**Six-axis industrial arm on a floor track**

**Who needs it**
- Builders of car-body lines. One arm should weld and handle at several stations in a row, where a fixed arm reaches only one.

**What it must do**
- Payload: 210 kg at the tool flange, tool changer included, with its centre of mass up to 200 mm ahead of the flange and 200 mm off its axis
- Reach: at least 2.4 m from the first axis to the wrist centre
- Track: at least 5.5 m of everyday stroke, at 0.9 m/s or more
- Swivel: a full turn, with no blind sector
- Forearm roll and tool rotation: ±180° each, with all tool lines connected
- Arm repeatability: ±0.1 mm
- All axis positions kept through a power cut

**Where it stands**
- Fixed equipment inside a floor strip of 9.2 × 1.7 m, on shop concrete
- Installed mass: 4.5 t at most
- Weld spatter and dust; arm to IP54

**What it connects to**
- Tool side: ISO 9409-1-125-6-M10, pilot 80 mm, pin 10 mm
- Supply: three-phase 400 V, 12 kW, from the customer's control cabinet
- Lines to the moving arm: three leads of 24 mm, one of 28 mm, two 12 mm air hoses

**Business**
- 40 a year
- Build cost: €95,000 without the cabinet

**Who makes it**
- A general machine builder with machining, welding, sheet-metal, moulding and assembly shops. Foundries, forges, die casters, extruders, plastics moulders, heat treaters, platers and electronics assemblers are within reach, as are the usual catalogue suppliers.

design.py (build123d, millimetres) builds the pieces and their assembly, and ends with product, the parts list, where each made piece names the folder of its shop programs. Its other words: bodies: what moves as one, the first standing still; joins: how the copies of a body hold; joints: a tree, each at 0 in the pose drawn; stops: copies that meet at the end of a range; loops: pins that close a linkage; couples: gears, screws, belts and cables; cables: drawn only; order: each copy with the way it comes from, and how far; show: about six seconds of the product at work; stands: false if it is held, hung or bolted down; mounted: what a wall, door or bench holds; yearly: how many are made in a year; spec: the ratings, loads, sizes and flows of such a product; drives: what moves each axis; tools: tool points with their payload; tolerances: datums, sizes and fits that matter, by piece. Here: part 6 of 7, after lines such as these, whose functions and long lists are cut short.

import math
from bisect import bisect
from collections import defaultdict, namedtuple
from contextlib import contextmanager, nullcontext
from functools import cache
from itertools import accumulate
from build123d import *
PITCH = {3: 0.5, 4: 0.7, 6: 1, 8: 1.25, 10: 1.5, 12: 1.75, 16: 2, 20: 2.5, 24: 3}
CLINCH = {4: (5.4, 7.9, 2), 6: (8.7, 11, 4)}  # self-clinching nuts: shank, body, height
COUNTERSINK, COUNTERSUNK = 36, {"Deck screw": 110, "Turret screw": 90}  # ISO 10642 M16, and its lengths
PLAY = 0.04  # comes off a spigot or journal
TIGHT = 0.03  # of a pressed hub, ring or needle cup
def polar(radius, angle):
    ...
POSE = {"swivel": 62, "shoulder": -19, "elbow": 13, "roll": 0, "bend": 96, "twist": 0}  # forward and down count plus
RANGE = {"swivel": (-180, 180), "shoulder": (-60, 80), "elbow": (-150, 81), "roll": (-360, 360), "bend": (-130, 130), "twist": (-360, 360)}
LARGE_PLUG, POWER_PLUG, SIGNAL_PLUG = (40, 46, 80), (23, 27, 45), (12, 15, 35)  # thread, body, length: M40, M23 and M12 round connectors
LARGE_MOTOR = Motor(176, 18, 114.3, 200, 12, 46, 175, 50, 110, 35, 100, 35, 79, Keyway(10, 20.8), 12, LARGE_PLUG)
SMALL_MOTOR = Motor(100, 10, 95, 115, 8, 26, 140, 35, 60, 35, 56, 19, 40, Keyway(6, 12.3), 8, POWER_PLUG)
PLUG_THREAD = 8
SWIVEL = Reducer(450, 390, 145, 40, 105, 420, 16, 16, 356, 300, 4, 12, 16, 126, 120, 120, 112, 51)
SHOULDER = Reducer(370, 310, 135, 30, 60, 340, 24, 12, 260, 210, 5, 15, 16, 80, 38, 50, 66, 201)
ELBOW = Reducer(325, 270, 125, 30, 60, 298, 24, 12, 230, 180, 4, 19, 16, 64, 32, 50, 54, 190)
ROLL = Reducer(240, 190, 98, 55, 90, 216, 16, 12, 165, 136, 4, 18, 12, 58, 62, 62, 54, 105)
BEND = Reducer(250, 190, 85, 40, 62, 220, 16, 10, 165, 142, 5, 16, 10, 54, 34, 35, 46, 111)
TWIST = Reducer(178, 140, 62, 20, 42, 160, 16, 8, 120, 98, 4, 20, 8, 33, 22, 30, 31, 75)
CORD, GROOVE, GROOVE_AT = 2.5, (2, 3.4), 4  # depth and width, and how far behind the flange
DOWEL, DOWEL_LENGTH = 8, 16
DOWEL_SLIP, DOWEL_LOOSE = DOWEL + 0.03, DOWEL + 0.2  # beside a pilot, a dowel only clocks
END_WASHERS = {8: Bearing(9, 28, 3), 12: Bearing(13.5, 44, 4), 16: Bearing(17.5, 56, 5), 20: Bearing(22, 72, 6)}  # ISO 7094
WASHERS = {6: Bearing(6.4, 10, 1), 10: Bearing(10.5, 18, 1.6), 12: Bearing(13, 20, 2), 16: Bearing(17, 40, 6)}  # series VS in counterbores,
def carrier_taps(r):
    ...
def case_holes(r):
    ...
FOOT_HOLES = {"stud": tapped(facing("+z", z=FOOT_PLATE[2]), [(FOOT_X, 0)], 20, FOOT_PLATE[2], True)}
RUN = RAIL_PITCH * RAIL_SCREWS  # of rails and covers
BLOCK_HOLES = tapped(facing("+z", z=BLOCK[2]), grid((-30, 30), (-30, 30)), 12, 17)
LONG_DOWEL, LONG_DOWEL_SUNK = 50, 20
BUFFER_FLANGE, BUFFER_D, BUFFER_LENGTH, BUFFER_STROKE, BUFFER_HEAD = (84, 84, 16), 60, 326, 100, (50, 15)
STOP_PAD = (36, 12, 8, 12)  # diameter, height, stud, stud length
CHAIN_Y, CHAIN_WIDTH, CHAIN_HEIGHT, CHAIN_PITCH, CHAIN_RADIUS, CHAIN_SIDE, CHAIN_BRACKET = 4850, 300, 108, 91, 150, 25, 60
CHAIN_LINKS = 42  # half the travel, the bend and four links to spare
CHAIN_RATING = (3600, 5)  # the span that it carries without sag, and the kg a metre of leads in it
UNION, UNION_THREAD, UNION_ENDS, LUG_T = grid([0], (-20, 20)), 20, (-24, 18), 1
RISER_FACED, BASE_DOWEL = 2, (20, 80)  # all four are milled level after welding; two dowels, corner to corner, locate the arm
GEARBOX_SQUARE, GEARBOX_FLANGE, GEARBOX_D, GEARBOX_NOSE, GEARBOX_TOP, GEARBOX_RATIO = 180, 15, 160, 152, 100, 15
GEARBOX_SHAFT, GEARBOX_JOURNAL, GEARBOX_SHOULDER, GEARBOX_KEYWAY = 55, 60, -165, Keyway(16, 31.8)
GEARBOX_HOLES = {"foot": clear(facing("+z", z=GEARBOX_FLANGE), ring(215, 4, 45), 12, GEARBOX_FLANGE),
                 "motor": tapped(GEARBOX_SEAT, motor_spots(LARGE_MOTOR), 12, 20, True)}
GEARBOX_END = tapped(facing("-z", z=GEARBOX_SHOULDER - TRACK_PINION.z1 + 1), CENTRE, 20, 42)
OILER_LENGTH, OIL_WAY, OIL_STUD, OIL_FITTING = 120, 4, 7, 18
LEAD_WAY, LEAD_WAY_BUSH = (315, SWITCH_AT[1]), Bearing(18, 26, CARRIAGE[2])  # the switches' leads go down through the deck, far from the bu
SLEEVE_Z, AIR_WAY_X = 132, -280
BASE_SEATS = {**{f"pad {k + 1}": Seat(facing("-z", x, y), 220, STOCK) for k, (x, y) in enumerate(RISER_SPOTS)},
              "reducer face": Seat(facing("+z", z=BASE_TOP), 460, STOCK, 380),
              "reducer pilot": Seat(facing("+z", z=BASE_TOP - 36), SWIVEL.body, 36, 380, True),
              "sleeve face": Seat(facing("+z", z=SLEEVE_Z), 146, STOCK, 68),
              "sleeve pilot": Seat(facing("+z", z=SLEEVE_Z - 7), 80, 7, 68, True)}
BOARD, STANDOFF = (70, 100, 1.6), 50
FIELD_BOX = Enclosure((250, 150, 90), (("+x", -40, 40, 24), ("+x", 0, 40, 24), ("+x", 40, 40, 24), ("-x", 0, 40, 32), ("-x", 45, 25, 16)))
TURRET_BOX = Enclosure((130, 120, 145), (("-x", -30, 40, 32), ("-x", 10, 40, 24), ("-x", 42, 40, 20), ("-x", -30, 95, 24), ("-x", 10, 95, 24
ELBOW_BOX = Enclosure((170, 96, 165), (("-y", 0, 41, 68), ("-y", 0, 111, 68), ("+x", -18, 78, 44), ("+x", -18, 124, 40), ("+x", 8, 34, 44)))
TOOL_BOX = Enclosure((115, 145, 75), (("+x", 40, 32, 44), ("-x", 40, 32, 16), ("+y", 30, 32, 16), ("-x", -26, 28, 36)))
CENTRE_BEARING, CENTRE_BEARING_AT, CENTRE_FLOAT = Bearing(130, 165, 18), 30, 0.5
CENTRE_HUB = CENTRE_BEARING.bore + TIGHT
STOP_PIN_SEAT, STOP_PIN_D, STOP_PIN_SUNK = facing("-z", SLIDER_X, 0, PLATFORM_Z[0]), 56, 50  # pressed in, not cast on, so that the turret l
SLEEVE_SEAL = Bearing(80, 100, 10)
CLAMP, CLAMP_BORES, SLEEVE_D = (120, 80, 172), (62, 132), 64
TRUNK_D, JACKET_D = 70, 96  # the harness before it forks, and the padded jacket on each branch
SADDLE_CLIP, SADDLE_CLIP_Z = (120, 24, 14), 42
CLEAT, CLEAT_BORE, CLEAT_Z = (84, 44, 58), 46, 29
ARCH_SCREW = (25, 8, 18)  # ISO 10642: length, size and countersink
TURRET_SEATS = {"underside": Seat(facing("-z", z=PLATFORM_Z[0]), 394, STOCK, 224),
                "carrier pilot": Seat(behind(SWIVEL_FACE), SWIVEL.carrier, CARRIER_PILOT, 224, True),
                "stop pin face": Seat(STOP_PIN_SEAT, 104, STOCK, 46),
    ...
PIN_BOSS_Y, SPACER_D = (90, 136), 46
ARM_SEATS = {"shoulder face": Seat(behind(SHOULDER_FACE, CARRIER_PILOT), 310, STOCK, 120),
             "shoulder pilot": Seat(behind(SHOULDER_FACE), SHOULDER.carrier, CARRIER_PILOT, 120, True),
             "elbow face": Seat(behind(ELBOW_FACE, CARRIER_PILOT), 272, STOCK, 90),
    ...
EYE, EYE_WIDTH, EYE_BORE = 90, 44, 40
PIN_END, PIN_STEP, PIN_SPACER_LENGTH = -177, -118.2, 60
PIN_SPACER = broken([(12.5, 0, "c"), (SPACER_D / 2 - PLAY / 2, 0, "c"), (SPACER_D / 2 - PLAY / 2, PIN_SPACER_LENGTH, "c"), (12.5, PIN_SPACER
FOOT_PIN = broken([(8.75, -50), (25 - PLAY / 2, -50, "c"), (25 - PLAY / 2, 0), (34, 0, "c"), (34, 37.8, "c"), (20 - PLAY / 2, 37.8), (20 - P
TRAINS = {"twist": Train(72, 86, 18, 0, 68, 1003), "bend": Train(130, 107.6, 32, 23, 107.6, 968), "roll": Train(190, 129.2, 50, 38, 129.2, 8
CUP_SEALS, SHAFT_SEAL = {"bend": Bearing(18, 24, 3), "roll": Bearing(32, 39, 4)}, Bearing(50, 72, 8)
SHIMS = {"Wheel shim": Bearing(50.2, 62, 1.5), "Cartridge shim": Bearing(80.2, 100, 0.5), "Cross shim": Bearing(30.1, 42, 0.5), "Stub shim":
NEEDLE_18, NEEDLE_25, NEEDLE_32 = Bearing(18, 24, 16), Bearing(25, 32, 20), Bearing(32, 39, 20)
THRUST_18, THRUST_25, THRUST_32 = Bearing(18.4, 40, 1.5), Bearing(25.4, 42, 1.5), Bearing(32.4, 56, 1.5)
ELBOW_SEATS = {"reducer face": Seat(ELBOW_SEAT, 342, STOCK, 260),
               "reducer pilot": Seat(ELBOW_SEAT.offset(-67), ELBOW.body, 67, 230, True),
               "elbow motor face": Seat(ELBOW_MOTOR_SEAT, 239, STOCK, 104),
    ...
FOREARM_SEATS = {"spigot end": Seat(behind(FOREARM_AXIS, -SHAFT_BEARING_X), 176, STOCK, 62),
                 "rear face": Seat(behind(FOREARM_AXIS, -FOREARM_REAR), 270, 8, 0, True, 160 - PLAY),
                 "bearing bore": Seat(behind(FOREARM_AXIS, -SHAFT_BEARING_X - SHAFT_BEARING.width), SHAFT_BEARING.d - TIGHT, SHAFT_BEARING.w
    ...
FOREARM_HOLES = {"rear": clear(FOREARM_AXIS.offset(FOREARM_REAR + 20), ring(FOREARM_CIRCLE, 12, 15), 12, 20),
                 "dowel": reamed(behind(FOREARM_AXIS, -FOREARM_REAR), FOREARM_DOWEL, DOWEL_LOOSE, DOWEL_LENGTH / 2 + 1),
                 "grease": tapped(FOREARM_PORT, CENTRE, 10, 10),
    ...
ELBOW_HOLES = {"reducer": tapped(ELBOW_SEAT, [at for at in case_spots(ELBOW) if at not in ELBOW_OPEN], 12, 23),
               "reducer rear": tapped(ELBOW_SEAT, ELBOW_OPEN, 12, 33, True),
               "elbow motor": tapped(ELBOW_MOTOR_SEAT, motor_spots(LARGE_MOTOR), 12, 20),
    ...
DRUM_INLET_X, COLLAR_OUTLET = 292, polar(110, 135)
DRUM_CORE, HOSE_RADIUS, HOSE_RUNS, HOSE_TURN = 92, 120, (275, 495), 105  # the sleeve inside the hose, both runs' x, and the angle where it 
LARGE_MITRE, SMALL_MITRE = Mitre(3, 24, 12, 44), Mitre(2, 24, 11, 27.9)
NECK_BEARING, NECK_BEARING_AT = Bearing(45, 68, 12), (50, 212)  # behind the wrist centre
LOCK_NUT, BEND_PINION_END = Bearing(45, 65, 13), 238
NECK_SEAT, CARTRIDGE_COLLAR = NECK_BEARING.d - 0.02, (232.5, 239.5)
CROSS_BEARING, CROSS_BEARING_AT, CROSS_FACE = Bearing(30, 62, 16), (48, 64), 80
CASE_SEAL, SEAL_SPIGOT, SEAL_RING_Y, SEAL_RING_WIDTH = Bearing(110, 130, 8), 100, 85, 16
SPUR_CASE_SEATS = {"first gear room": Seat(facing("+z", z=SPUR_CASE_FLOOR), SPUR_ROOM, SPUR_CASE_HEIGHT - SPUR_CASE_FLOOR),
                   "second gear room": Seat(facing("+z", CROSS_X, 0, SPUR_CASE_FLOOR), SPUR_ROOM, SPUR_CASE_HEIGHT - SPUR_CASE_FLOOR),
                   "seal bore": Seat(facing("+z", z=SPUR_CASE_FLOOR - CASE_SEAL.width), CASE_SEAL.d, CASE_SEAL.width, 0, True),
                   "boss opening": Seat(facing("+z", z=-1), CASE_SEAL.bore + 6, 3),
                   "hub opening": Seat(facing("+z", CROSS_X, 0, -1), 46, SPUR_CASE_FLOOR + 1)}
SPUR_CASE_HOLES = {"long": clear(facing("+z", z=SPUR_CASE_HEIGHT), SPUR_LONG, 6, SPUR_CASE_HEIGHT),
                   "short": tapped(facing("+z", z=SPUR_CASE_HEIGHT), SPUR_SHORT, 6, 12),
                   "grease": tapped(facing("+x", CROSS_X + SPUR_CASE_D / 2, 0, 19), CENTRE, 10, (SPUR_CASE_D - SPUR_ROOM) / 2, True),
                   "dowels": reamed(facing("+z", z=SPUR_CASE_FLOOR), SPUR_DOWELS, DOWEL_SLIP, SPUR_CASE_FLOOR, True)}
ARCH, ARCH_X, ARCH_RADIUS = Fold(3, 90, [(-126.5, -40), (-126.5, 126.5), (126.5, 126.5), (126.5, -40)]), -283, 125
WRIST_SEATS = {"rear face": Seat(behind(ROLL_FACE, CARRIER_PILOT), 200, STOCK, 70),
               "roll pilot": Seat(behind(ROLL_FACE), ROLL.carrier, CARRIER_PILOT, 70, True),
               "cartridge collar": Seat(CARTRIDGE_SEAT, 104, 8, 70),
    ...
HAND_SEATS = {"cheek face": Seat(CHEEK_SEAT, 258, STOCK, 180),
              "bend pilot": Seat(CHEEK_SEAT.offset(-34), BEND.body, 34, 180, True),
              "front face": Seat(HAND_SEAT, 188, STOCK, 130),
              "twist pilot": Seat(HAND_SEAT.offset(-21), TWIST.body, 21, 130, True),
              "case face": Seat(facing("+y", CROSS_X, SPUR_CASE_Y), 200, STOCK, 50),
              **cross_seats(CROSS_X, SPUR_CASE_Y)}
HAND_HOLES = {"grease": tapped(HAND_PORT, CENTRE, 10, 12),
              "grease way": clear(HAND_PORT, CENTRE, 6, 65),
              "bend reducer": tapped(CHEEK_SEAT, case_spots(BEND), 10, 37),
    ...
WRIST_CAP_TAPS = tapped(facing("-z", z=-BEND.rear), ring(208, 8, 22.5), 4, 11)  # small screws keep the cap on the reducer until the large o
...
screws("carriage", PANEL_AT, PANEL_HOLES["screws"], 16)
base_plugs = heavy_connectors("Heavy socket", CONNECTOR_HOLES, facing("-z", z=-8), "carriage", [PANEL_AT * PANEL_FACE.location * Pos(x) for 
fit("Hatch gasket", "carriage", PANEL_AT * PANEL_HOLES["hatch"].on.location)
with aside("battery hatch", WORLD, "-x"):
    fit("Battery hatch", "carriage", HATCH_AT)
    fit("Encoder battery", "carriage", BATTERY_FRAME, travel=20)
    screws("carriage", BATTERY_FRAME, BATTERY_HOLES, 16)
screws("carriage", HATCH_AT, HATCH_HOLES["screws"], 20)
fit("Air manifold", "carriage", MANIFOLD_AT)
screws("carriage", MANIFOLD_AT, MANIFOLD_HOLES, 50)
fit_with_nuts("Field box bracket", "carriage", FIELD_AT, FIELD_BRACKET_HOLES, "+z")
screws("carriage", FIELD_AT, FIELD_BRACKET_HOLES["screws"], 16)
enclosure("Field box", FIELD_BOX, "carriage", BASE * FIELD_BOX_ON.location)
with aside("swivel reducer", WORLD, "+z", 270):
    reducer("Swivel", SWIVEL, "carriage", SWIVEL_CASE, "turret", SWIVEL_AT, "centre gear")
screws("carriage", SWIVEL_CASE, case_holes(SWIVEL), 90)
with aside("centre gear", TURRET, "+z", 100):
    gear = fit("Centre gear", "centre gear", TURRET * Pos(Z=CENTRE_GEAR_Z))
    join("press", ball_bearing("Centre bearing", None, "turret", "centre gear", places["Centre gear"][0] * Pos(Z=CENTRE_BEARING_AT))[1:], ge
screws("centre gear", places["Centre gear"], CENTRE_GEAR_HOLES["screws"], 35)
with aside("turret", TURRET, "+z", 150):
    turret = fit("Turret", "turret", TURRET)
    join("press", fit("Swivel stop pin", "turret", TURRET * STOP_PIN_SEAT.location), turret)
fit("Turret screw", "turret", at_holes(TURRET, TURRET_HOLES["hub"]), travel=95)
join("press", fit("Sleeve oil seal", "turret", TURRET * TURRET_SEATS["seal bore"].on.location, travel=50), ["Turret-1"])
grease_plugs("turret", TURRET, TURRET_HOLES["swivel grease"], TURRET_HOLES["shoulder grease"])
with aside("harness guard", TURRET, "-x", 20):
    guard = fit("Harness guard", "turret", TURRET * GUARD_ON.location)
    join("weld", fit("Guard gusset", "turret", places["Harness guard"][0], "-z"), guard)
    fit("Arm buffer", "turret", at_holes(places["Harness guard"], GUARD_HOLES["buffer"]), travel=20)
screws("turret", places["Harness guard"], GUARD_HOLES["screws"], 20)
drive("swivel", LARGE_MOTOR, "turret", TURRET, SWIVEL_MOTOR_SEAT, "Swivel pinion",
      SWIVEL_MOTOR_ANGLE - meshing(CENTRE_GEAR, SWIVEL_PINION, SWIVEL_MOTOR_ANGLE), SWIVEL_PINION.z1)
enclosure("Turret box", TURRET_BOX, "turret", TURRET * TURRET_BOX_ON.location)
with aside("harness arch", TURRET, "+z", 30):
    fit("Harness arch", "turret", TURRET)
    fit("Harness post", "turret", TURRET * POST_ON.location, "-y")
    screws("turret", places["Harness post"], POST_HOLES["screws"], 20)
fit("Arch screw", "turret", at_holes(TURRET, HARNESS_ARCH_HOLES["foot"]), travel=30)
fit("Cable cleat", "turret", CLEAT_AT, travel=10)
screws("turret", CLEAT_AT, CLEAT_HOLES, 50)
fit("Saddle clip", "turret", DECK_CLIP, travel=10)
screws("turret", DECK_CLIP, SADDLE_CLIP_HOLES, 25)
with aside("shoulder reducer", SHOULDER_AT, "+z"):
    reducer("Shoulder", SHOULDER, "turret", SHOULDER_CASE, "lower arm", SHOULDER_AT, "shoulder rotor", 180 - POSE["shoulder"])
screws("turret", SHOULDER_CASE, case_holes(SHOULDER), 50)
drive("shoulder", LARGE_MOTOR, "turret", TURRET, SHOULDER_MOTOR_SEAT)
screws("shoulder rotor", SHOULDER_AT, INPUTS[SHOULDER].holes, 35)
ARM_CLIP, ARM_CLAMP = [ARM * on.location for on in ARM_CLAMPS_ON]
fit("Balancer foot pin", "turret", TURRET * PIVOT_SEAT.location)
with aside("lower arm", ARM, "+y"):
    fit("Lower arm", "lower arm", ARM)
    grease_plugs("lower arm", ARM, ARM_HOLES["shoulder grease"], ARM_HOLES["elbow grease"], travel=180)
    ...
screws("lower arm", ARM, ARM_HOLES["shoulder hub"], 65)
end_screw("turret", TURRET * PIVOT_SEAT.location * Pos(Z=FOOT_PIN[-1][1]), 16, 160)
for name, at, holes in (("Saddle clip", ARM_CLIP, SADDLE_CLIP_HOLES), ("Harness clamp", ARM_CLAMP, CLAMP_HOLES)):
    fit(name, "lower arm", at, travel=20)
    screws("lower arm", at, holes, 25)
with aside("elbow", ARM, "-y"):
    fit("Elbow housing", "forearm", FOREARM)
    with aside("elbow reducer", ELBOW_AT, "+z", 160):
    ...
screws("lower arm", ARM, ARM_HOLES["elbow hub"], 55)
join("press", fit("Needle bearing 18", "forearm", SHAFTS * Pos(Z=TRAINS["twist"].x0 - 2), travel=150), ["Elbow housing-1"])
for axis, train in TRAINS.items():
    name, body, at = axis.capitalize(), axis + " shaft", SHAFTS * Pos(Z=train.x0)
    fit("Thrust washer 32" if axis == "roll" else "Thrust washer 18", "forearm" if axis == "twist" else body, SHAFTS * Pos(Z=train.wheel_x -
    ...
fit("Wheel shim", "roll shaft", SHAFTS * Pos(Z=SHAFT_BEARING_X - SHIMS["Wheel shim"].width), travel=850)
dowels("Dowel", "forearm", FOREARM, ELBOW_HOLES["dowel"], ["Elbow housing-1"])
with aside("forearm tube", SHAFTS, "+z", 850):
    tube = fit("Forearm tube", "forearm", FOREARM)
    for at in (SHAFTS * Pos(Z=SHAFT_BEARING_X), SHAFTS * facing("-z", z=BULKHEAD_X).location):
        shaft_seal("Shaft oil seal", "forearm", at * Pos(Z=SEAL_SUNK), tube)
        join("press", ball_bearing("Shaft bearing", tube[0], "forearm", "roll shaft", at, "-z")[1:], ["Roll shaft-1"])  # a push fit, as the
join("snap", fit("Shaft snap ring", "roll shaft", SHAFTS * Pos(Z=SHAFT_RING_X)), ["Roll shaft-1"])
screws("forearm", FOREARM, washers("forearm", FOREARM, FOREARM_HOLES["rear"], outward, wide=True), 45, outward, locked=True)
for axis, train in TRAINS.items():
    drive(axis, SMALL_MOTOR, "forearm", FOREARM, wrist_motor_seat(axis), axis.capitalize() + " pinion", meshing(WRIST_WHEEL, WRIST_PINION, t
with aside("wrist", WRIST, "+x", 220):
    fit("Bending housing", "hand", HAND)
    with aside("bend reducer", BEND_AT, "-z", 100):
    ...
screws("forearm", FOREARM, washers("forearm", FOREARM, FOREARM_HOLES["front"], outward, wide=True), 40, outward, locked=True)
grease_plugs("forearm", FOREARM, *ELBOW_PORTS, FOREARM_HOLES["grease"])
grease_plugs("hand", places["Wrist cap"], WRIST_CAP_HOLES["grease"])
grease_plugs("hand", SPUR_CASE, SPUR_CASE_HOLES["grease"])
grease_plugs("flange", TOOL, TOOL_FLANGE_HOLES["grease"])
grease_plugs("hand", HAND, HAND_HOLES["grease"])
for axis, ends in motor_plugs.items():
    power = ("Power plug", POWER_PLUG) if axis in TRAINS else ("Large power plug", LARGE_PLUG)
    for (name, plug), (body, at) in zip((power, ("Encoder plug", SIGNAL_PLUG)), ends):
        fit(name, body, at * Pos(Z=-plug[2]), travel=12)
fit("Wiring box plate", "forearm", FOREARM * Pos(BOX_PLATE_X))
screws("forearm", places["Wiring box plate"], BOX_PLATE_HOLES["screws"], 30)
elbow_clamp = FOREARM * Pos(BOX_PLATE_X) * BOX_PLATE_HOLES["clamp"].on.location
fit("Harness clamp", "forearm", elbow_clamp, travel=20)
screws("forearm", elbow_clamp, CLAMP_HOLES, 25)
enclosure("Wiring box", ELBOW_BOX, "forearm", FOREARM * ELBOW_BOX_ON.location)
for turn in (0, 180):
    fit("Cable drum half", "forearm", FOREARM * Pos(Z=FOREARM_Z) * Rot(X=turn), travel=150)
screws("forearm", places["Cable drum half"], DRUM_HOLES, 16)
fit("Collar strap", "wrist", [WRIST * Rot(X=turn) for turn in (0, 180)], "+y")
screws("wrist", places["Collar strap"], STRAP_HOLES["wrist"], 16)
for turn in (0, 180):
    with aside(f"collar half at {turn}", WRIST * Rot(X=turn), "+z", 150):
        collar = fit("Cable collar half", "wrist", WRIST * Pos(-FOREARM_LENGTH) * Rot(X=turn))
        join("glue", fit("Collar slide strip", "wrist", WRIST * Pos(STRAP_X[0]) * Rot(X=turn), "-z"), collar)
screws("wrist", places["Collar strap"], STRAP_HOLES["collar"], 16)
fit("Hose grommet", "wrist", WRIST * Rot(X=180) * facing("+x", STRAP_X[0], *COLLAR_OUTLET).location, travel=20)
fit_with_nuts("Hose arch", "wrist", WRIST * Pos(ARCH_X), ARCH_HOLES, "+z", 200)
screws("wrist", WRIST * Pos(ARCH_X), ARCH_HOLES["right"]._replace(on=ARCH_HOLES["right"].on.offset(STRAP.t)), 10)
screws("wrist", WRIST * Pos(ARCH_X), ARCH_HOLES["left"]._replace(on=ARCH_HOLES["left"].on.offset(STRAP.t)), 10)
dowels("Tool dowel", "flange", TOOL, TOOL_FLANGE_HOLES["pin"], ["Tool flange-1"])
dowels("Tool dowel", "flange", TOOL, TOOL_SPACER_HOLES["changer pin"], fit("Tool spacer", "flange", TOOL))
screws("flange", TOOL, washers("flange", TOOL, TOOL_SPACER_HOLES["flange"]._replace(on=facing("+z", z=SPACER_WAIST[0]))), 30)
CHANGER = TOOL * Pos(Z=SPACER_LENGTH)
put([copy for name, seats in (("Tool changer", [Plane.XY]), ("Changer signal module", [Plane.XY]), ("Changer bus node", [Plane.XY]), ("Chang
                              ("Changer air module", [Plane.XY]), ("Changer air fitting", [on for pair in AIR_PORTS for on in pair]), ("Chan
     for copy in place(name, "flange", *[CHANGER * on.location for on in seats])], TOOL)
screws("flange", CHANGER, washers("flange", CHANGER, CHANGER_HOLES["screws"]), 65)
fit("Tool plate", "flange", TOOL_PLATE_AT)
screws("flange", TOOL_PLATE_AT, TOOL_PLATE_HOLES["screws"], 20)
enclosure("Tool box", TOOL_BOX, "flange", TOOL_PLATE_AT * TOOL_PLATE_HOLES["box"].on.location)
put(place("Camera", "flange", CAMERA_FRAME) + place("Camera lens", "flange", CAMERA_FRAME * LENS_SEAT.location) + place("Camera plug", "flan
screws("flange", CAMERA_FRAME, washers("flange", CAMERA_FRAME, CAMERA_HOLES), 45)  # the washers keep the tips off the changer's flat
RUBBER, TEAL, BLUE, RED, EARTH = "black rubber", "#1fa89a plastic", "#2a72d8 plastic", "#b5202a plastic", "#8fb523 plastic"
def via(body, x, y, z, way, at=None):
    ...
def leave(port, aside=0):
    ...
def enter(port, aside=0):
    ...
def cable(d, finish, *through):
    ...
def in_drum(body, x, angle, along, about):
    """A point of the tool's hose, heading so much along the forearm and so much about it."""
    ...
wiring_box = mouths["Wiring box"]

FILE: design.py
for k, z in enumerate(CLAMP_BORES):
    bow = [via("lower arm", 0, -CLAMP[1] / 2, z, "-y", ARM_CLAMP), via("lower arm", -60 - 10 * k, 362 + 118 * k, 900, (-0.1, 0.35 * k, 1)),
           via("lower arm", -55, 362 + 122 * k, 1130, (0.3, -0.1 * k, 1)), via("forearm", 0, -CLAMP[1] / 2, z, "+y", elbow_clamp)]
    cable(SLEEVE_D, "aluminium", via("lower arm", 0, -100, SADDLE_CLIP_Z, "-y", ARM_CLIP), via("lower arm", 0, CLAMP[1] / 2, z, "-y", ARM_CLAMP), *bow,
          via("forearm", 0, CLAMP[1] / 2, z, "+y", elbow_clamp), enter(wiring_box[k]))
    cable(JACKET_D, "aluminium", *bow)
for k, (d, plug) in enumerate(zip((16, 9), motor_plugs["elbow"])):
    cable(d, RUBBER, leave(wiring_box[2 + k], 12), via("forearm", -30, 170, 330, (-1, -0.5, -0.8)), via("forearm", -190 - 15 * k, 20, 150, (-0.3, -1, -0.8)),
          via("forearm", -245 + 25 * k, -140, 25, (0, -1, -0.3)), enter(plug))
for k, axis in enumerate(TRAINS):
    for d, gland, plug in zip((12, 8), wiring_box[2:], motor_plugs[axis]):
        _, y, z = (FOREARM.inverse() * plug[1]).position
        cable(d, RUBBER, leave(gland, 8 * k - 14), via("forearm", -50, 170 + d * k, 380 - 2 * d, (-1, -0.4, -0.3)), via("forearm", -205 - 8 * k, y + 50, z + 10, "-y"), enter(plug))
# The tool's hose runs round the drum, turns back and runs round the collar; the turn rolls along at half the speed of axis 4 and gives it 210 degrees
# each way. A loop with 650 of slack hangs at the hand; it winds round the tool spacer, and gives axis 6 the same 210. As on any dressed welding arm,
# the controller's soft limits are set to that; the ranges listed are the bare arm's.
tool_box = mouths["Tool box"]
turn_radius = (HOSE_RUNS[1] - HOSE_RUNS[0]) / 2
turn = [in_drum("forearm", sum(HOSE_RUNS) / 2 - x, HOSE_TURN + math.degrees(s / HOSE_RADIUS), s, x) for x, s in (polar(turn_radius, a) for a in range(0, 181, 45))]
cable(38, RUBBER, leave(wiring_box[4]), via("forearm", 125, 120, 404, (0.3, -1, -0.1)), via("forearm", 240, -60, 376, (0.5, -1, -0.5)), via("forearm", DRUM_INLET_X, -165, 200, "-z"),
      via("forearm", DRUM_INLET_X, -105, 75, (0, 1, -0.7)), via("forearm", DRUM_INLET_X, 20, 72, (0, 1, 0.5)),
      in_drum("forearm", DRUM_INLET_X, -40, 0, 1), in_drum("forearm", HOSE_RUNS[0] + 8, 10, 0, 1), in_drum("forearm", HOSE_RUNS[0], 60, 0, 1), *turn,
      in_drum("wrist", HOSE_RUNS[1], 50, 0, -1), in_drum("wrist", HOSE_RUNS[1], 0, 0, -1), leave(("wrist", places["Hose grommet"][0])),
      via("wrist", ARCH_X - 60, 140, -82, (1, 0.2, 0)), via("wrist", -5, 260, -20, (1, 0.55, -0.1)),
      via("hand", 240, 385, 220, "+x"), via("flange", 325, 165, 28, (-0.5, -0.9, 0.15)), via("flange", 215, -50, -15, (-0.55, -0.85, -0.15)), enter(tool_box[0]))
cable(6, RUBBER, leave(tool_box[1]), via("flange", -112, -175, 20, (0, -0.6, 1)), via("flange", -88, -232, 66, (1, -0.3, 0.5)),
      enter(("flange", places["Camera plug"][0] * Pos(Z=CAMERA_PLUG[-1][1]))))
for on, finish in zip(BUS_PORTS, (RUBBER, "#14504e plastic")):
    y = on.origin.Y
    cable(8, finish, leave(tool_box[2], y / 5), via("flange", 90, -135, 58 + y / 4, (1, 0.3, 0)), via("flange", 246 + y / 2, y - 40, 30, (0.2, 1, -0.1)), enter(("flange", CHANGER * on.location)))
cable(28, RUBBER, leave(tool_box[3]), via("flange", -158, -80, -82, (-0.45, 1, 0.2)), enter(("flange", CHANGER * AIR_INLET.location)))

for ends, finish in zip(AIR_PORTS, (TEAL, "#c86fb4 plastic", BLUE)):
    start, end = [("flange", CHANGER * on.offset(AIR_FITTING).location) for on in ends]
    y = ends[0].origin.Y
    cable(14, finish, leave(start), via("flange", -240, y - 6, 140, "+z"), via("flange", -206 + y / 2, y / 2 - 42, 198 + y / 3, (1, -1, 0)), enter(end))

# ---------------------------------------------------------------- what each piece is

CREAM, WHITE, YELLOW, ORANGE, BLACK = "#e3e2cf paint", "#f1f1f6 paint", "#efc023 paint", "#d9683a paint", "#17181a paint"
STEEL, IRON, CAST_ALUMINIUM, ALUMINIUM = "mild steel S235", "ductile iron", "aluminium A356", "aluminium 6061-T6"
pieces = {}


def made(material, finish, *names):
    pieces.update({name: {"folder": name.lower().replace(" ", "_"), "material": material, "finish": finish} for name in names})


def bought(name, label, finish="steel", grams=None, threads=(), **more):
    pieces[name] = {"bought": label, "finish": finish, **({"grams": grams} if grams else {}), **({"threads": list(threads)} if threads else {}), **more}


def thread(male, d, z0, z1, on=Plane.XY, pitch=None, at=(0, 0)):
    return {"male": male, "d": d, "pitch": pitch or PITCH[d], "from": spot(on.location, *at, z0), "to": spot(on.location, *at, z1)}


def taps(*patterns):
    return [thread(False, holes.size, 0, -holes.depth, holes.on, at=at) for holes in patterns if holes and holes.kind == "tap" for at in holes.spots]


made(STEEL, WHITE, "Long beam", "Short beam", "Cross member", "Trough cross member", "End cap", "Rail seat", "Near rack seat", "Far rack seat", "Stop pad",
     "Cross flat", "Chain shelf", "Shelf rib", "Foot plate", "Foot gusset", "Anchor angle", "Switch dog", "Locating block")
made(STEEL, YELLOW, "Cover channel", "Rack cover", "Top cover", "Skirt", "Harness guard", "Guard gusset")
made(STEEL, "zinc steel", "Stop base", "Stop post", "Stop gusset", "Saddle", "Side bar", "Drive plate", "Tow plate", "Oiler post", "Switch bracket", "Bearing retainer")
made("steel C45", CREAM, "Swivel stop")
made(STEEL, ORANGE, "Carriage plate", "Jack block", "Riser")
made(STEEL, CREAM, "Connector panel", "Battery hatch", "Spur cover")
made(STEEL, BLACK, "Field box bracket", "Harness post", "Wiring box plate", "Collar strap", "Hose arch", "Tool plate")
made("galvanised steel DX51D", "zinc steel", "Wiring duct", "Outlet duct", "Duct splice", "Duct lid", "Near trough", "Chain trough", "Plug bracket")
made(IRON, CREAM, "Base", "Turret", "Lower arm")
# The four links go out to a heat treater for T6 between foundry and mill (yield 165 MPa).
# Their walls keep them under 45 MPa at the drives' rated torques, and under 110 at the peaks.
made(CAST_ALUMINIUM, CREAM, "Elbow housing", "Forearm tube", "Wrist body", "Bending housing", "Cable drum half", "Cable collar half", "Harness arch")
made(ALUMINIUM, CREAM, "Wrist cap", "Spur case")
made(ALUMINIUM, "black anodised aluminium", "Tool spacer")
made("alloy steel 42CrMo4", "steel", "Track pinion", "Centre gear", "Swivel pinion", "Cross spur gear",
     *[f"{axis.capitalize()} {gear}" for axis in TRAINS for gear in ("wheel", "pinion")])
made("hardened shaft steel", "steel", *[f"{axis.capitalize()} shaft" for axis in TRAINS])
made("bearing steel 100Cr6", "steel", "Seal wear ring")
made("alloy steel 42CrMo4", "blackened steel", "Balancer head pin", "Balancer foot pin", "Tool flange", "Swivel stop pin")
made("steel C45", "blackened steel", "Cable sleeve", "Balancer spacer")
made("steel C45", "steel", "Bevel cartridge", "Neck spacer")
made("card", "#4d6b57 plastic", "Large motor gasket", "Small motor gasket")
made("rubber EPDM", "black rubber", "Panel gasket", "Hatch gasket")
made("FR4", "green plastic", "Battery board")
pieces["Foot plate"]["threads"] = taps(*FOOT_HOLES.values())

for size, m, label, grams in (
        ("Large", LARGE_MOTOR, "AC servo motor 7 kW 400 V, 33 N m, 100 N m peak, 3600 rpm, with 24 V brake 60 N m and absolute encoder", (17500, 7500, 4400, 600)),
        ("Small", SMALL_MOTOR, "AC servo motor 3 kW 400 V, 9.5 N m, 28 N m peak, 5000 rpm, with 24 V brake 12 N m and absolute encoder", (4700, 2000, 1100, 200))):
    power, signal = motor_sockets(m)
    bought(f"{size} motor stator", label, BLACK, grams[0])
    bought(f"{size} motor rotor", label, "steel", grams[1], taps(shaft_end(m)))
    bought(f"{size} motor brake", label, BLACK, grams[2], [thread(True, m.plug[0], 0, PLUG_THREAD, power, 1.5 if m is LARGE_MOTOR else 1)])
    bought(f"{size} motor encoder", label, BLACK, grams[3], [thread(True, SIGNAL_PLUG[0], 0, PLUG_THREAD, signal, 1)])
# Grams of case, carrier, each bearing, disc and crankshaft, and input gear.
for name, r, label, grams in (
        ("Swivel", SWIVEL, "hollow cycloidal reducer size 400C, 3920 N m", (27000, 48000, 3500, 9000, 3000, 6000)),
        ("Shoulder", SHOULDER, "cycloidal reducer size 550, 5390 N m", (12000, 27000, 3000, 9000, 1700, 1500)),
        ("Elbow", ELBOW, "cycloidal reducer size 500, 4900 N m", (11000, 21000, 2400, 7200, 1400, 1300)),
        ("Roll", ROLL, "hollow cycloidal reducer size 155C, 1470 N m", (6000, 6800, 600, 1800, 300, 1000)),
        ("Bend", BEND, "cycloidal reducer size 160, 1600 N m", (4900, 6500, 550, 1800, 450, 350)),
        ("Twist", TWIST, "cycloidal reducer size 80, 784 N m", (2500, 3000, 250, 620, 150, 200))):
    label += f", {r.ratio}:1, with angular contact main bearings"
    if r in INPUT_BEARINGS:
        label += " and a ball bearing 61822 under its input gear" if r is SWIVEL else " and an input shaft on two ball bearings"
        bought(f"{name} reducer input bearing", label, "chrome", 500 if r is SWIVEL else 65)
    bought(f"{name} reducer case", label, CREAM, grams[0], taps(case_holes(r), r is BEND and WRIST_CAP_TAPS), material="steel")
    bought(f"{name} reducer carrier", label, "blackened steel", grams[1], taps(carrier_taps(r)))
    bought(f"{name} reducer main bearing", label, "chrome", grams[2])
    bought(f"{name} reducer cycloid disc", label, "steel", grams[3])
    bought(f"{name} reducer crankshaft", label, "steel", grams[4])
    bought(f"{name} reducer input gear", label, "steel", grams[5], taps(INPUTS[r].holes))
    bought(f"O-ring {r.body}", f"ORING {r.body - 2 * GROOVE[0]}x{CORD}", "black rubber", material="rubber NBR")
    bought(f"{name} reducer oil seal", label, "black rubber", 80, material="rubber NBR")
GEARBOX_LABEL = f"planetary gearbox size 180, {GEARBOX_RATIO}:1, 1100 N m, 15 kN across its shaft"
bought("Track gearbox case", GEARBOX_LABEL, BLACK, 26000, taps(GEARBOX_HOLES["motor"]), material="steel")
bought("Track gearbox output", GEARBOX_LABEL, "steel", 4500, taps(GEARBOX_END))
bought("Track gearbox planet", GEARBOX_LABEL, "steel", 400)
bought("Track gearbox input", GEARBOX_LABEL, "steel", 1700)
bought("Guide rail", f"profile rail guide size 45, {RUN} long, with three blocks", "blackened steel", 78000)
bought("Guide block", f"profile rail guide size 45, {RUN} long, with three blocks", "steel", 2800, taps(BLOCK_HOLES))
bought("Rack", "ground rack module 4, 39 x 39, matched set of 7 x 1005", "blackened steel", 73500)
bought("Felt pinion", "felt oiling pinion module 4, 18 teeth, on a sintered bush", "#d8d2c0 plastic", 60, material="felt")
bought("Oiler axle", "drilled axle for a felt pinion, 12 x 30, M10", "blackened steel", 50, [thread(True, 10, 0, -16)])
bought("Lubricator", "gas-driven single-point lubricator, 120 ml of rack oil, with M8 adapter", "#2b2d31 plastic", 230, [thread(True, 8, 0, -OIL_STUD)])
bought("Oil fitting", "push-in fitting for 6 mm tube, M8", "brass", 12, [thread(True, 8, 0, -OIL_STUD)])
bought("Arch screw", "countersunk socket screw ISO 10642 M8 x 25, 10.9, with thread lock", "blackened steel", 10, [thread(True, 8, -6, -ARCH_SCREW[0] - 0.5)])
for name, length in COUNTERSUNK.items():
    bought(name, f"countersunk socket screw ISO 10642 M16 x {length}, 10.9", "blackened steel", round(1.6 * length) + 10, [thread(True, 16, 43 - length, -length - 1)])
bought("Jack nut", "ISO4032 M12", "blackened steel")
bought("Splice nut", "ISO4032 M6", "zinc steel")
for name, grams in (("Rail bed", 5600), ("Rack bed", 3700)):
    bought(name, f"steel-filled epoxy resin, poured as a {name.lower()}", WHITE, grams, material="resin")
bought("Levelling foot", "levelling foot M20 x 145, pad 80", "chrome", 1100, [thread(True, 20, 55, 175)])
for size in CLINCH:
    bought(f"Clinch nut M{size}", f"CLINCH M{size}", "zinc steel")
bought("Air union", "push-in bulkhead union for 12 mm tube, M20 x 1", "brass", 60, [thread(True, UNION_THREAD, 0, UNION_ENDS[0], pitch=1)])
bought("Air union nut", "bulkhead nut M20 x 1", "brass", 9, [thread(False, UNION_THREAD, 0, 6, pitch=1)])
bought("Earth lug", "toothed ring lug M6, 6 mm2", "zinc steel", 4, material="copper")
bought("Foot nut", "ISO4032 M20", "blackened steel")
bought("Floor anchor", "bonded floor anchor M16 with levelling collar", "zinc steel", 115, [thread(True, 16, 13, 45)])
bought("Anchor washer", "ISO7089 M16", "zinc steel")
bought("Anchor nut", "ISO4032 M16", "zinc steel")
bought("Track buffer", f"hydraulic buffer {BUFFER_D} x {BUFFER_LENGTH}, stroke {BUFFER_STROKE}, 3.4 kJ, with rear flange", "blackened steel", 4500)
bought("Arm buffer", "urethane buffer 36 x 12 with M8 steel stud", "black plastic", 25, [thread(True, 8, 0, -STOP_PAD[3])])
CHAIN_LABEL = (f"heavy-series cable chain {CHAIN_HEIGHT} x {CHAIN_WIDTH}, radius {CHAIN_RADIUS}, {CHAIN_LINKS} links of {CHAIN_PITCH}, cambered, "
               f"self-supporting over {CHAIN_RATING[0]} mm with {CHAIN_RATING[1]} kg/m of leads, with pivoting end brackets")
for name, grams in (("Chain lower run", 21000), ("Chain upper run", 4000)):
    bought(name, CHAIN_LABEL, "#1d1f24 plastic", grams, material="PA6-GF30")
bought("Limit switch", "inductive limit switch 40 x 40, 24 V, with M12 plug", "#d9a21b plastic", 150)
for name, grams in (("Heavy socket", 380), ("Heavy coupling", 650), ("Heavy plug", 520)):
    bought(name, "heavy connector size 24B with locking lever, keyed, six modules to 1000 V 70 A", "aluminium", grams)
bought("Power plug", "M23 motor and brake plug, keyed, 630 V 30 A", "black plastic", 90, [thread(False, POWER_PLUG[0], 0, PLUG_THREAD, pitch=1)])
bought("Large power plug", "M40 motor and brake plug, keyed, 630 V 70 A", "black plastic", 320, [thread(False, LARGE_PLUG[0], 0, PLUG_THREAD, pitch=1.5)])
bought("Encoder plug", "M12 encoder plug, keyed, 8 poles", "black plastic", 25, [thread(False, SIGNAL_PLUG[0], 0, PLUG_THREAD, pitch=1)])
bought("Board spacer", f"hexagon spacer M3 x {STANDOFF}, male and female", "brass", 9, [thread(True, 3, 0, -5), thread(False, 3, STANDOFF, STANDOFF - 7)])
bought("Encoder battery", "primary lithium thionyl chloride pack 3.6 V 7 Ah, fused, with lead and plug", "#27457a plastic", 80)
bought("Air manifold", "air manifold with two ways for 12 mm tube", "brass", 1100)
bought("Hose grommet", "rubber grommet 39 x 44 x 5", "black rubber", 8, material="rubber EPDM")
bought("Bore cap", f"push-in cap for a bore of {SPACER_D}", "#e3e2cf plastic", 5, material="LDPE")
bought("Duct grommet", "rubber edge grommet for 1.5 mm sheet, 615 long", "black rubber", 15, material="rubber EPDM")
bought("Air way grommet", "rubber sleeve grommet 36 x 48 x 34", "black rubber", 30, material="rubber EPDM")
bought("Deck grommet", "rubber sleeve grommet {} x {} x {}".format(*LEAD_WAY_BUSH), "black rubber", 10, material="rubber EPDM")
bought("Cable transit", "split rubber cable transit 172 x 78 x 16 for five leads", "black rubber", 220, material="rubber EPDM")
bought("Collar slide strip", "polyamide edge profile for 5 mm wall, 245 long", "black plastic", 12, material="PA6")
bought("Harness clamp", f"twin conduit clamp {SLEEVE_D}", "black plastic", 800, material="PA6-GF30")
bought("Saddle clip", f"conduit saddle clip {TRUNK_D}", "black plastic", 70, material="PA6-GF30")
bought("Cable cleat", f"cable cleat {CLEAT_BORE}", "black plastic", 160, material="PA6-GF30")
for name, box, finish, grams in (("Field box", FIELD_BOX, "#efeee8 paint", 1500), ("Turret box", TURRET_BOX, BLACK, 1100),
                                 ("Wiring box", ELBOW_BOX, CREAM, 900), ("Tool box", TOOL_BOX, "#6c7280 paint", 700)):
    label = "die-cast terminal box {} x {} x {} with glands and terminals".format(*box.size)
    bought(name, label, finish, grams, taps(lid_taps(box)), material="aluminium A380")
    bought(name + " lid", "lid of " + label, finish, grams // 4, material="aluminium A380")
BALANCER_LABEL = "nitrogen gas spring balancer 30 kN rising to 36 kN, stroke 200, with bushed eyes"
bought("Balancer cylinder", BALANCER_LABEL, BLACK, 15000, material="steel")
bought("Balancer rod", BALANCER_LABEL, "chrome", 9500)
bought("Bend bevel pinion", "lapped mitre gear module 3, 24 teeth, hollow splined shank", "steel", 1800, [thread(True, 45, 224, BEND_PINION_END, pitch=1.5)])
bought("Bend bevel wheel", "lapped mitre gear module 3, 24 teeth, keyed stub", "steel", 560, taps(stub_end(LARGE_MITRE.back)))
bought("Twist bevel pinion", "lapped mitre gear module 2, 24 teeth, splined socket shank", "steel", 730)
bought("Twist bevel wheel", "lapped mitre gear module 2, 24 teeth, keyed stub", "steel", 180, taps(stub_end(SMALL_MITRE.back)))
bought("Cross bevel gear", "lapped mitre gear module 2, 24 teeth, stepped shank", "steel", 520, taps(stub_end(CROSS_FACE)))
for name, label, grams in (("Centre bearing", "ball bearing 61826", 390), ("Shaft bearing", "ball bearing 6010", 130),
                           ("Neck bearing", "angular contact ball bearing 71909", 65), ("Cross bearing", "angular contact ball bearing 7206", 100)):
    bought(name + " outer ring", label, "chrome", grams)
    bought(name + " inner ring", label, "chrome", grams)
for b, grams in ((NEEDLE_18, 18), (NEEDLE_25, 33), (NEEDLE_32, 43)):
    bought(f"Needle bearing {b.bore}", f"needle bearing HK{b.bore}{b.width}", grams=grams)
for b in (THRUST_18, THRUST_25, THRUST_32):
    bought(f"Thrust washer {b.bore:.0f}", f"bronze thrust washer {b.bore:.0f} x {b.d} x {b.width}", "bronze", 15)
for name, b in (("Sleeve oil seal", SLEEVE_SEAL), ("Case oil seal", CASE_SEAL), ("Shaft oil seal", SHAFT_SEAL)):
    bought(name, "radial shaft seal {} x {} x {} NBR".format(*b), "black rubber", 55, material="rubber NBR")
for size, b in END_WASHERS.items():
    bought(f"End washer M{size}", f"large washer ISO 7094 M{size}", "zinc steel", round(0.0055 * b.d ** 2 * b.width))
bought("Bearing lock nut", "self-locking bearing nut GUK M45 x 1.5, with nylon ring", "blackened steel", 120, [thread(False, 45, 0, LOCK_NUT.width, pitch=1.5)])
bought("Circlip", "snap ring without lugs SW 25 x 1.2", "blackened steel", 2, material="spring steel")
bought("Wheel snap ring", "snap ring without lugs SW 18 x 1.2", "blackened steel", 1, material="spring steel")
bought("Shaft snap ring", "snap ring without lugs SW 50 x 1.5", "blackened steel", 4, material="spring steel")
for b in CUP_SEALS.values():
    bought(f"Sealing ring {b.bore}", "radial shaft seal for a needle cup {} x {} x {} NBR".format(*b), "black rubber", 2, material="rubber NBR")
for name, b in SHIMS.items():
    bought(name, f"laminated steel shim ring {b.bore:.0f} x {b.d}, peeled to about {b.width}", "steel", math.ceil(0.006 * (b.d ** 2 - b.bore ** 2) * b.width))
for (size, b), standard in zip(WASHERS.items(), ("series VS", "ISO 7092", "ISO 7092", "DIN 7349")):
    grams = 0.006 * (b.d ** 2 - b.bore ** 2) * b.width
    bought(f"Washer M{size}", f"hardened washer {standard} M{size}", "blackened steel", math.ceil(grams) if grams > 1 else round(grams, 1))
bought("Wide washer M12", "hardened washer ISO 7089 M12, 300 HV", "blackened steel", 6)
bought("Shaft key", "parallel key DIN 6885-3 6 x 4 x 16", grams=3)
bought("Dowel", "ISO2338 8x16")
bought("Tool dowel", "ISO2338 10x20")
bought("Long dowel", f"ISO2338 {DOWEL}x{LONG_DOWEL}")
bought("Base dowel", "ISO2338 {}x{}".format(*BASE_DOWEL))
bought("Grease plug", "grease port plug M10 with sealing collar", "blackened steel", 8, [thread(True, 10, 0, -8)])
CHANGER_LABEL = "tool changer master for 300 kg, ISO 9409-1-125, with signal and air modules"
bought("Tool changer", CHANGER_LABEL, "#1f2a2c paint", 10500, taps(CHANGER_HOLES["plate"]), material=ALUMINIUM)
for name, finish, grams in (("signal module", "black plastic", 1100), ("bus node", "#143f40 paint", 280), ("socket", "steel", 60),
                            ("air module", "#1f2a2c paint", 1900), ("air fitting", "brass", 30), ("silencer", "#f0f0f0 plastic", 40)):
    bought("Changer " + name, CHANGER_LABEL, finish, grams)
bought("Camera plug", "industrial camera 24 V 4 W with lens", "black plastic", 15)
bought("Camera", "industrial camera 24 V 4 W with lens", "#f0f0f0 paint", 450, [thread(False, LENS_THREAD, 0, -6, LENS_SEAT, LENS_PITCH)], material=ALUMINIUM)
bought("Camera lens", "industrial camera 24 V 4 W with lens", "blackened steel", 350, [thread(True, LENS_THREAD, 0, -4, pitch=LENS_PITCH)])
for name, (size, length) in screw_sizes.items():
    bought(name, f"ISO4762 M{size}x{length}", "blackened steel", threads=[thread(True, size, 60 - length, -length)] * (size > 20))


def band(d, on, size, **more):
    return {"at": spot(on.location), "d": d, "size": size, **more}


def dowel_bands(*patterns):
    return [band(holes.size, Plane(at).offset(-3), "H7", position=0.18 if holes.size == DOWEL_LOOSE else 0.05) for holes in patterns for at in at_holes(WORLD, holes)]


def bands(seats, face, register, *dowel_holes, position=0.08):
    """A milled piece. Bores are H7 where they are fine-bored and H8 where they are circle-milled. The fits are placed from the face and its
    register: within 0.04 where they set the centres of gears, and less closely where they only set a link's length, which is calibrated."""
    features = [band(seat.spigot or seat.d, seat.on.offset(seat.height - 2), "js8" if seat.spigot else "H7" if seat.d <= 100 else "H8", **({} if name == register else {"position": position}))
                for name, seat in seats.items() if seat.fit]
    pilot = seats[register]
    radius = (pilot.spigot or pilot.d) / 2
    datums = [spot(seats[face].on.location, 0, radius + (-3 if face == register and not pilot.spigot else 3), 0), spot(pilot.on.location, radius, 0, pilot.height / 2)]
    return {"general": "ISO 2768-mK", "datums": datums, "features": features + dowel_bands(*dowel_holes)}


def turned_bands(*fits, more=()):
    """A turned piece; each fit is a diameter, a place along the axis and a band."""
    return {"general": "ISO 2768-mK", "features": [band(d, Plane.XY.offset(z), size, ra=0.8) for d, z, size in fits] + list(more)}

tolerances = {
    "Base": bands(BASE_SEATS, "reducer face", "reducer pilot"),
    "Turret": bands(TURRET_SEATS, "carrier pilot", "carrier pilot"),
    "Lower arm": bands(ARM_SEATS, "shoulder pilot", "shoulder pilot", position=0.2),
    "Elbow housing": bands(ELBOW_SEATS, "forearm face", "forearm pilot", ELBOW_HOLES["dowel"]),
    "Forearm tube": bands(FOREARM_SEATS, "rear face", "rear face", FOREARM_HOLES["dowel"], position=0.1),
    "Wrist body": bands(WRIST_SEATS, "bend pilot", "bend pilot"),
    "Bending housing": bands(HAND_SEATS, "cheek face", "bend pilot", HAND_HOLES["dowels"]),
    "Spur case": bands(SPUR_CASE_SEATS, "seal bore", "seal bore", SPUR_CASE_HOLES["dowels"]),
    "Wrist cap": turned_bands((BEND.body, GROOVE_AT, "H8")),
    "Bevel cartridge": turned_bands((WRIST_SEATS["cartridge bore"].d - PLAY, 200, "h7"), *[(NECK_SEAT, z + NECK_BEARING.width / 2, "JS7") for z in NECK_BEARING_AT]),
    "Seal wear ring": turned_bands((SEAL_SPIGOT, SEAL_RING_WIDTH / 2, "H6"), more=[band(CASE_SEAL.bore, Plane.XY.offset(SEAL_RING_WIDTH / 2), "h8", ra=0.4)]),
    "Tool flange": turned_bands((FLANGE_PILOT, -3, "H7"), (TWIST.carrier, -FLANGE_T - 2, "H7"), more=dowel_bands(TOOL_FLANGE_HOLES["pin"])),
    "Tool spacer": turned_bands((FLANGE_PILOT - PLAY, -2, "h7"), (FLANGE_PILOT, SPACER_LENGTH - 3, "H7"), more=dowel_bands(TOOL_SPACER_HOLES["pin"], TOOL_SPACER_HOLES["changer pin"])),
    "Cable sleeve": turned_bands((SLEEVE_SEAL.bore - PLAY, -3, "h8"), (SLEEVE_SEAL.bore, TURRET_SEATS["seal bore"].on.origin.Z - SLEEVE_Z, "h9")),
    "Swivel stop pin": turned_bands((STOP_PIN_D + 2 * TIGHT, -STOP_PIN_SUNK / 2, "js7")),
    "Balancer head pin": turned_bands((ARM_SEATS["pin bore"].d - PLAY, -20, "h7"), (EYE_BORE - PLAY, PIN_STEP + EYE_WIDTH / 2, "h7")),
    "Balancer foot pin": turned_bands((TURRET_SEATS["pivot bore"].d - PLAY, -20, "h7"), (EYE_BORE - PLAY, FOOT_PIN[-1][1] - EYE_WIDTH / 2, "h7")),
    "Balancer spacer": turned_bands((SPACER_D - PLAY, PIN_SPACER_LENGTH / 2, "h7"), (2 * PIN_SPACER[0][0], PIN_SPACER_LENGTH / 2, "H8")),
    "Track pinion": turned_bands((GEARBOX_SHAFT, 10, "H6")),
    "Centre gear": turned_bands((SWIVEL.sleeve, 2, "H6"), (CENTRE_HUB, CENTRE_BEARING_AT + CENTRE_BEARING.width / 2, "h5")),
    "Swivel pinion": turned_bands((LARGE_MOTOR.shaft, 10, "H6")),
    "Cross spur gear": turned_bands((SMALL_MOTOR.shaft, 10, "H6")),
    **{f"{axis.capitalize()} pinion": turned_bands((SMALL_MOTOR.shaft, 10, "H6")) for axis in TRAINS},
    **{f"{axis.capitalize()} wheel": turned_bands((train.d - TIGHT, 10, "H6")) for axis, train in TRAINS.items()}}


def axis_joint(name, on, moves, at, way):
    return {**hinge(name, on, moves, at, way), "range": [end - POSE[name] for end in RANGE[name]]}


def hinge(name, on, moves, at, way="+z"):
    return {"name": name, "type": "hinge", "on": on, "moves": moves, "at": spot(at), "axis": toward(at, way)}


def spindle(body, on, copy, way="+z"):
    """A body that turns freely about the axis of one of its copies."""
    name, number = copy.rsplit("-", 1)
    return hinge(body, on, body, places[name][int(number) - 1], way)


def geared(follows, driver, ratio, *between, **more):
    return {"follows": follows, "drive": driver, "ratio": ratio, "between": list(between), **more}


def reduced(follows, axis, ratio):
    name = axis.capitalize()
    return geared(follows, axis, ratio, f"{name} reducer input gear-1", f"{name} reducer carrier-1", unit=True)


if __name__ == "__main__":
    assembly = Compound(children=[
        *[at * make_long_beam() for at in places["Long beam"]],  # Long beam
        *[at * make_short_beam() for at in places["Short beam"]],  # Short beam
        *[at * make_cross_member() for at in places["Cross member"]],  # Cross member
        *[at * make_trough_cross_member() for at in places["Trough cross member"]],  # Trough cross member
        *[at * make_cross_flat() for at in places["Cross flat"]],  # Cross flat
        *[at * make_shelf_rib() for at in places["Shelf rib"]],  # Shelf rib
        *[at * make_chain_shelf() for at in places["Chain shelf"]],  # Chain shelf
        *[at * make_end_cap() for at in places["End cap"]],  # End cap
        *[at * make_near_rack_seat() for at in places["Near rack seat"]],  # Near rack seat
        *[at * make_far_rack_seat() for at in places["Far rack seat"]],  # Far rack seat
        *[at * make_stop_pad() for at in places["Stop pad"]],  # Stop pad
        *[at * make_foot_plate() for at in places["Foot plate"]],  # Foot plate
        *[at * make_foot_gusset() for at in places["Foot gusset"]],  # Foot gusset
        *[at * make_anchor_angle() for at in places["Anchor angle"]],  # Anchor angle
        *[at * make_rail_seat() for at in places["Rail seat"]],  # Rail seat
        *[at * make_switch_dog() for at in places["Switch dog"]],  # Switch dog
        *[at * make_levelling_foot() for at in places["Levelling foot"]],  # Levelling foot
        *[at * make_foot_nut() for at in places["Foot nut"]],  # Foot nut
        *[at * make_floor_anchor() for at in places["Floor anchor"]],  # Floor anchor
        *[at * make_anchor_washer() for at in places["Anchor washer"]],  # Anchor washer
        *[at * make_anchor_nut() for at in places["Anchor nut"]],  # Anchor nut
        *[at * make_rack_bed() for at in places["Rack bed"]],  # Rack bed
        *[at * make_rail_bed() for at in places["Rail bed"]],  # Rail bed
        *[at * make_guide_rail() for at in places["Guide rail"]],  # Guide rail
        *[at * make_rack() for at in places["Rack"]],  # Rack
        *[at * make_long_dowel() for at in places["Long dowel"]],  # Long dowel
        *[at * make_guide_block() for at in places["Guide block"]],  # Guide block
        *[at * make_cover_channel() for at in places["Cover channel"]],  # Cover channel
        *[at * make_clinch_nut_m6() for at in places["Clinch nut M6"]],  # Clinch nut M6
        *[at * make_rack_cover() for at in places["Rack cover"]],  # Rack cover
        *[at * make_saddle() for at in places["Saddle"]],  # Saddle
        *[at * make_top_cover() for at in places["Top cover"]],  # Top cover
        *[at * make_skirt() for at in places["Skirt"]],  # Skirt
        *[at * make_wiring_duct() for at in places["Wiring duct"]],  # Wiring duct
        *[at * make_outlet_duct() for at in places["Outlet duct"]],  # Outlet duct
        *[at * make_duct_splice() for at in places["Duct splice"]],  # Duct splice
        *[at * make_splice_nut() for at in places["Splice nut"]],  # Splice nut
        *[at * make_duct_grommet() for at in places["Duct grommet"]],  # Duct grommet
        *[at * make_duct_lid() for at in places["Duct lid"]],  # Duct lid
        *[at * make_near_trough() for at in places["Near trough"]],  # Near trough
        *[at * make_chain_trough() for at in places["Chain trough"]],  # Chain trough
        *[at * make_plug_bracket() for at in places["Plug bracket"]],  # Plug bracket
        *[at * make_earth_lug() for at in places["Earth lug"]],  # Earth lug
        *[at * make_air_union() for at in places["Air union"]],  # Air union
        *[at * make_air_union_nut() for at in places["Air union nut"]],  # Air union nut
        *[at * make_heavy_coupling() for at in places["Heavy coupling"]],  # Heavy coupling
        *[at * make_heavy_plug() for at in places["Heavy plug"]],  # Heavy plug
        *[at * make_chain_lower_run() for at in places["Chain lower run"]],  # Chain lower run
        *[at * make_chain_upper_run() for at in places["Chain upper run"]],  # Chain upper run
        *[at * make_dowel() for at in places["Dowel"]],  # Dowel
        *[at * make_side_bar() for at in places["Side bar"]],  # Side bar
        *[at * make_carriage_plate() for at in places["Carriage plate"]],  # Carriage plate
        *[at * make_riser() for at in places["Riser"]],  # Riser
        *[at * make_locating_block() for at in places["Locating block"]],  # Locating block
        *[at * make_jack_block() for at in places["Jack block"]],  # Jack block
        *[at * make_deck_screw() for at in places["Deck screw"]],  # Deck screw

        *[at * make_deck_grommet() for at in places["Deck grommet"]],  # Deck grommet
        *[at * make_tow_plate() for at in places["Tow plate"]],  # Tow plate
        *[at * make_oiler_post() for at in places["Oiler post"]],  # Oiler post
        *[at * make_felt_pinion() for at in places["Felt pinion"]],  # Felt pinion
        *[at * make_oiler_axle() for at in places["Oiler axle"]],  # Oiler axle
        *[at * make_oil_fitting() for at in places["Oil fitting"]],  # Oil fitting
        *[at * make_lubricator() for at in places["Lubricator"]],  # Lubricator
        *[at * make_switch_bracket() for at in places["Switch bracket"]],  # Switch bracket
        *[at * make_limit_switch() for at in places["Limit switch"]],  # Limit switch
        *[at * make_drive_plate() for at in places["Drive plate"]],  # Drive plate
        *[at * make_track_gearbox_case() for at in places["Track gearbox case"]],  # Track gearbox case
        *[at * make_track_gearbox_output() for at in places["Track gearbox output"]],  # Track gearbox output
        *[at * make_track_gearbox_planet() for at in places["Track gearbox planet"]],  # Track gearbox planet
        *[at * make_track_gearbox_input() for at in places["Track gearbox input"]],  # Track gearbox input
        *[at * make_track_pinion() for at in places["Track pinion"]],  # Track pinion
        *[at * make_end_washer_m20() for at in places["End washer M20"]],  # End washer M20
        *[at * make_jack_nut() for at in places["Jack nut"]],  # Jack nut
        *[at * make_washer_m16() for at in places["Washer M16"]],  # Washer M16
        *[at * make_large_motor_stator() for at in places["Large motor stator"]],  # Large motor stator
        *[at * make_large_motor_rotor() for at in places["Large motor rotor"]],  # Large motor rotor
        *[at * make_large_motor_brake() for at in places["Large motor brake"]],  # Large motor brake
        *[at * make_large_motor_encoder() for at in places["Large motor encoder"]],  # Large motor encoder
        *[at * make_stop_base() for at in places["Stop base"]],  # Stop base
        *[at * make_stop_post() for at in places["Stop post"]],  # Stop post
        *[at * make_stop_gusset() for at in places["Stop gusset"]],  # Stop gusset
        *[at * make_track_buffer() for at in places["Track buffer"]],  # Track buffer
        *[at * make_base_dowel() for at in places["Base dowel"]],  # Base dowel
        *[at * make_base() for at in places["Base"]],  # Base
        *[at * make_grease_plug() for at in places["Grease plug"]],  # Grease plug
        *[at * make_air_way_grommet() for at in places["Air way grommet"]],  # Air way grommet
        *[at * make_swivel_stop() for at in places["Swivel stop"]],  # Swivel stop
        *[at * make_arm_buffer() for at in places["Arm buffer"]],  # Arm buffer
        *[at * make_cable_sleeve() for at in places["Cable sleeve"]],  # Cable sleeve
        *[at * make_cable_transit() for at in places["Cable transit"]],  # Cable transit
        *[at * make_panel_gasket() for at in places["Panel gasket"]],  # Panel gasket
        *[at * make_connector_panel() for at in places["Connector panel"]],  # Connector panel
        *[at * make_clinch_nut_m4() for at in places["Clinch nut M4"]],  # Clinch nut M4
        *[at * make_board_spacer() for at in places["Board spacer"]],  # Board spacer
        *[at * make_battery_board() for at in places["Battery board"]],  # Battery board
        *[at * make_heavy_socket() for at in places["Heavy socket"]],  # Heavy socket
        *[at * make_hatch_gasket() for at in places["Hatch gasket"]],  # Hatch gasket
        *[at * make_battery_hatch() for at in places["Battery hatch"]],  # Battery hatch
        *[at * make_encoder_battery() for at in places["Encoder battery"]],  # Encoder battery
        *[at * make_air_manifold() for at in places["Air manifold"]],  # Air manifold
        *[at * make_field_box_bracket() for at in places["Field box bracket"]],  # Field box bracket
        *[at * make_field_box() for at in places["Field box"]],  # Field box
        *[at * make_field_box_lid() for at in places["Field box lid"]],  # Field box lid
        *[at * make_swivel_reducer_case() for at in places["Swivel reducer case"]],  # Swivel reducer case
        *[at * make_swivel_reducer_main_bearing() for at in places["Swivel reducer main bearing"]],  # Swivel reducer main bearing
        *[at * make_swivel_reducer_oil_seal() for at in places["Swivel reducer oil seal"]],  # Swivel reducer oil seal
        *[at * make_swivel_reducer_carrier() for at in places["Swivel reducer carrier"]],  # Swivel reducer carrier
        *[at * make_swivel_reducer_crankshaft() for at in places["Swivel reducer crankshaft"]],  # Swivel reducer crankshaft
        *[at * make_swivel_reducer_cycloid_disc() for at in places["Swivel reducer cycloid disc"]],  # Swivel reducer cycloid disc
        *[at * make_swivel_reducer_input_gear() for at in places["Swivel reducer input gear"]],  # Swivel reducer input gear
        *[at * make_swivel_reducer_input_bearing() for at in places["Swivel reducer input bearing"]],  # Swivel reducer input bearing
        *[at * make_o_ring_390() for at in places["O-ring 390"]],  # O-ring 390
        *[at * make_centre_gear() for at in places["Centre gear"]],  # Centre gear
        *[at * make_centre_bearing_outer_ring() for at in places["Centre bearing outer ring"]],  # Centre bearing outer ring
        *[at * make_centre_bearing_inner_ring() for at in places["Centre bearing inner ring"]],  # Centre bearing inner ring
        *[at * make_turret() for at in places["Turret"]],  # Turret
        *[at * make_swivel_stop_pin() for at in places["Swivel stop pin"]],  # Swivel stop pin
        *[at * make_turret_screw() for at in places["Turret screw"]],  # Turret screw
        *[at * make_arch_screw() for at in places["Arch screw"]],  # Arch screw
        *[at * make_sleeve_oil_seal() for at in places["Sleeve oil seal"]],  # Sleeve oil seal
        *[at * make_harness_guard() for at in places["Harness guard"]],  # Harness guard
        *[at * make_guard_gusset() for at in places["Guard gusset"]],  # Guard gusset
        *[at * make_large_motor_gasket() for at in places["Large motor gasket"]],  # Large motor gasket
        *[at * make_swivel_pinion() for at in places["Swivel pinion"]],  # Swivel pinion
        *[at * make_end_washer_m12() for at in places["End washer M12"]],  # End washer M12
        *[at * make_turret_box() for at in places["Turret box"]],  # Turret box
        *[at * make_turret_box_lid() for at in places["Turret box lid"]],  # Turret box lid
        *[at * make_harness_post() for at in places["Harness post"]],  # Harness post
        *[at * make_harness_arch() for at in places["Harness arch"]],  # Harness arch
        *[at * make_cable_cleat() for at in places["Cable cleat"]],  # Cable cleat
        *[at * make_saddle_clip() for at in places["Saddle clip"]],  # Saddle clip
        *[at * make_harness_clamp() for at in places["Harness clamp"]],  # Harness clamp
        *[at * make_shoulder_reducer_case() for at in places["Shoulder reducer case"]],  # Shoulder reducer case
        *[at * make_shoulder_reducer_main_bearing() for at in places["Shoulder reducer main bearing"]],  # Shoulder reducer main bearing
        *[at * make_shoulder_reducer_oil_seal() for at in places["Shoulder reducer oil seal"]],  # Shoulder reducer oil seal
        *[at * make_shoulder_reducer_carrier() for at in places["Shoulder reducer carrier"]],  # Shoulder reducer carrier
        *[at * make_shoulder_reducer_crankshaft() for at in places["Shoulder reducer crankshaft"]],  # Shoulder reducer crankshaft
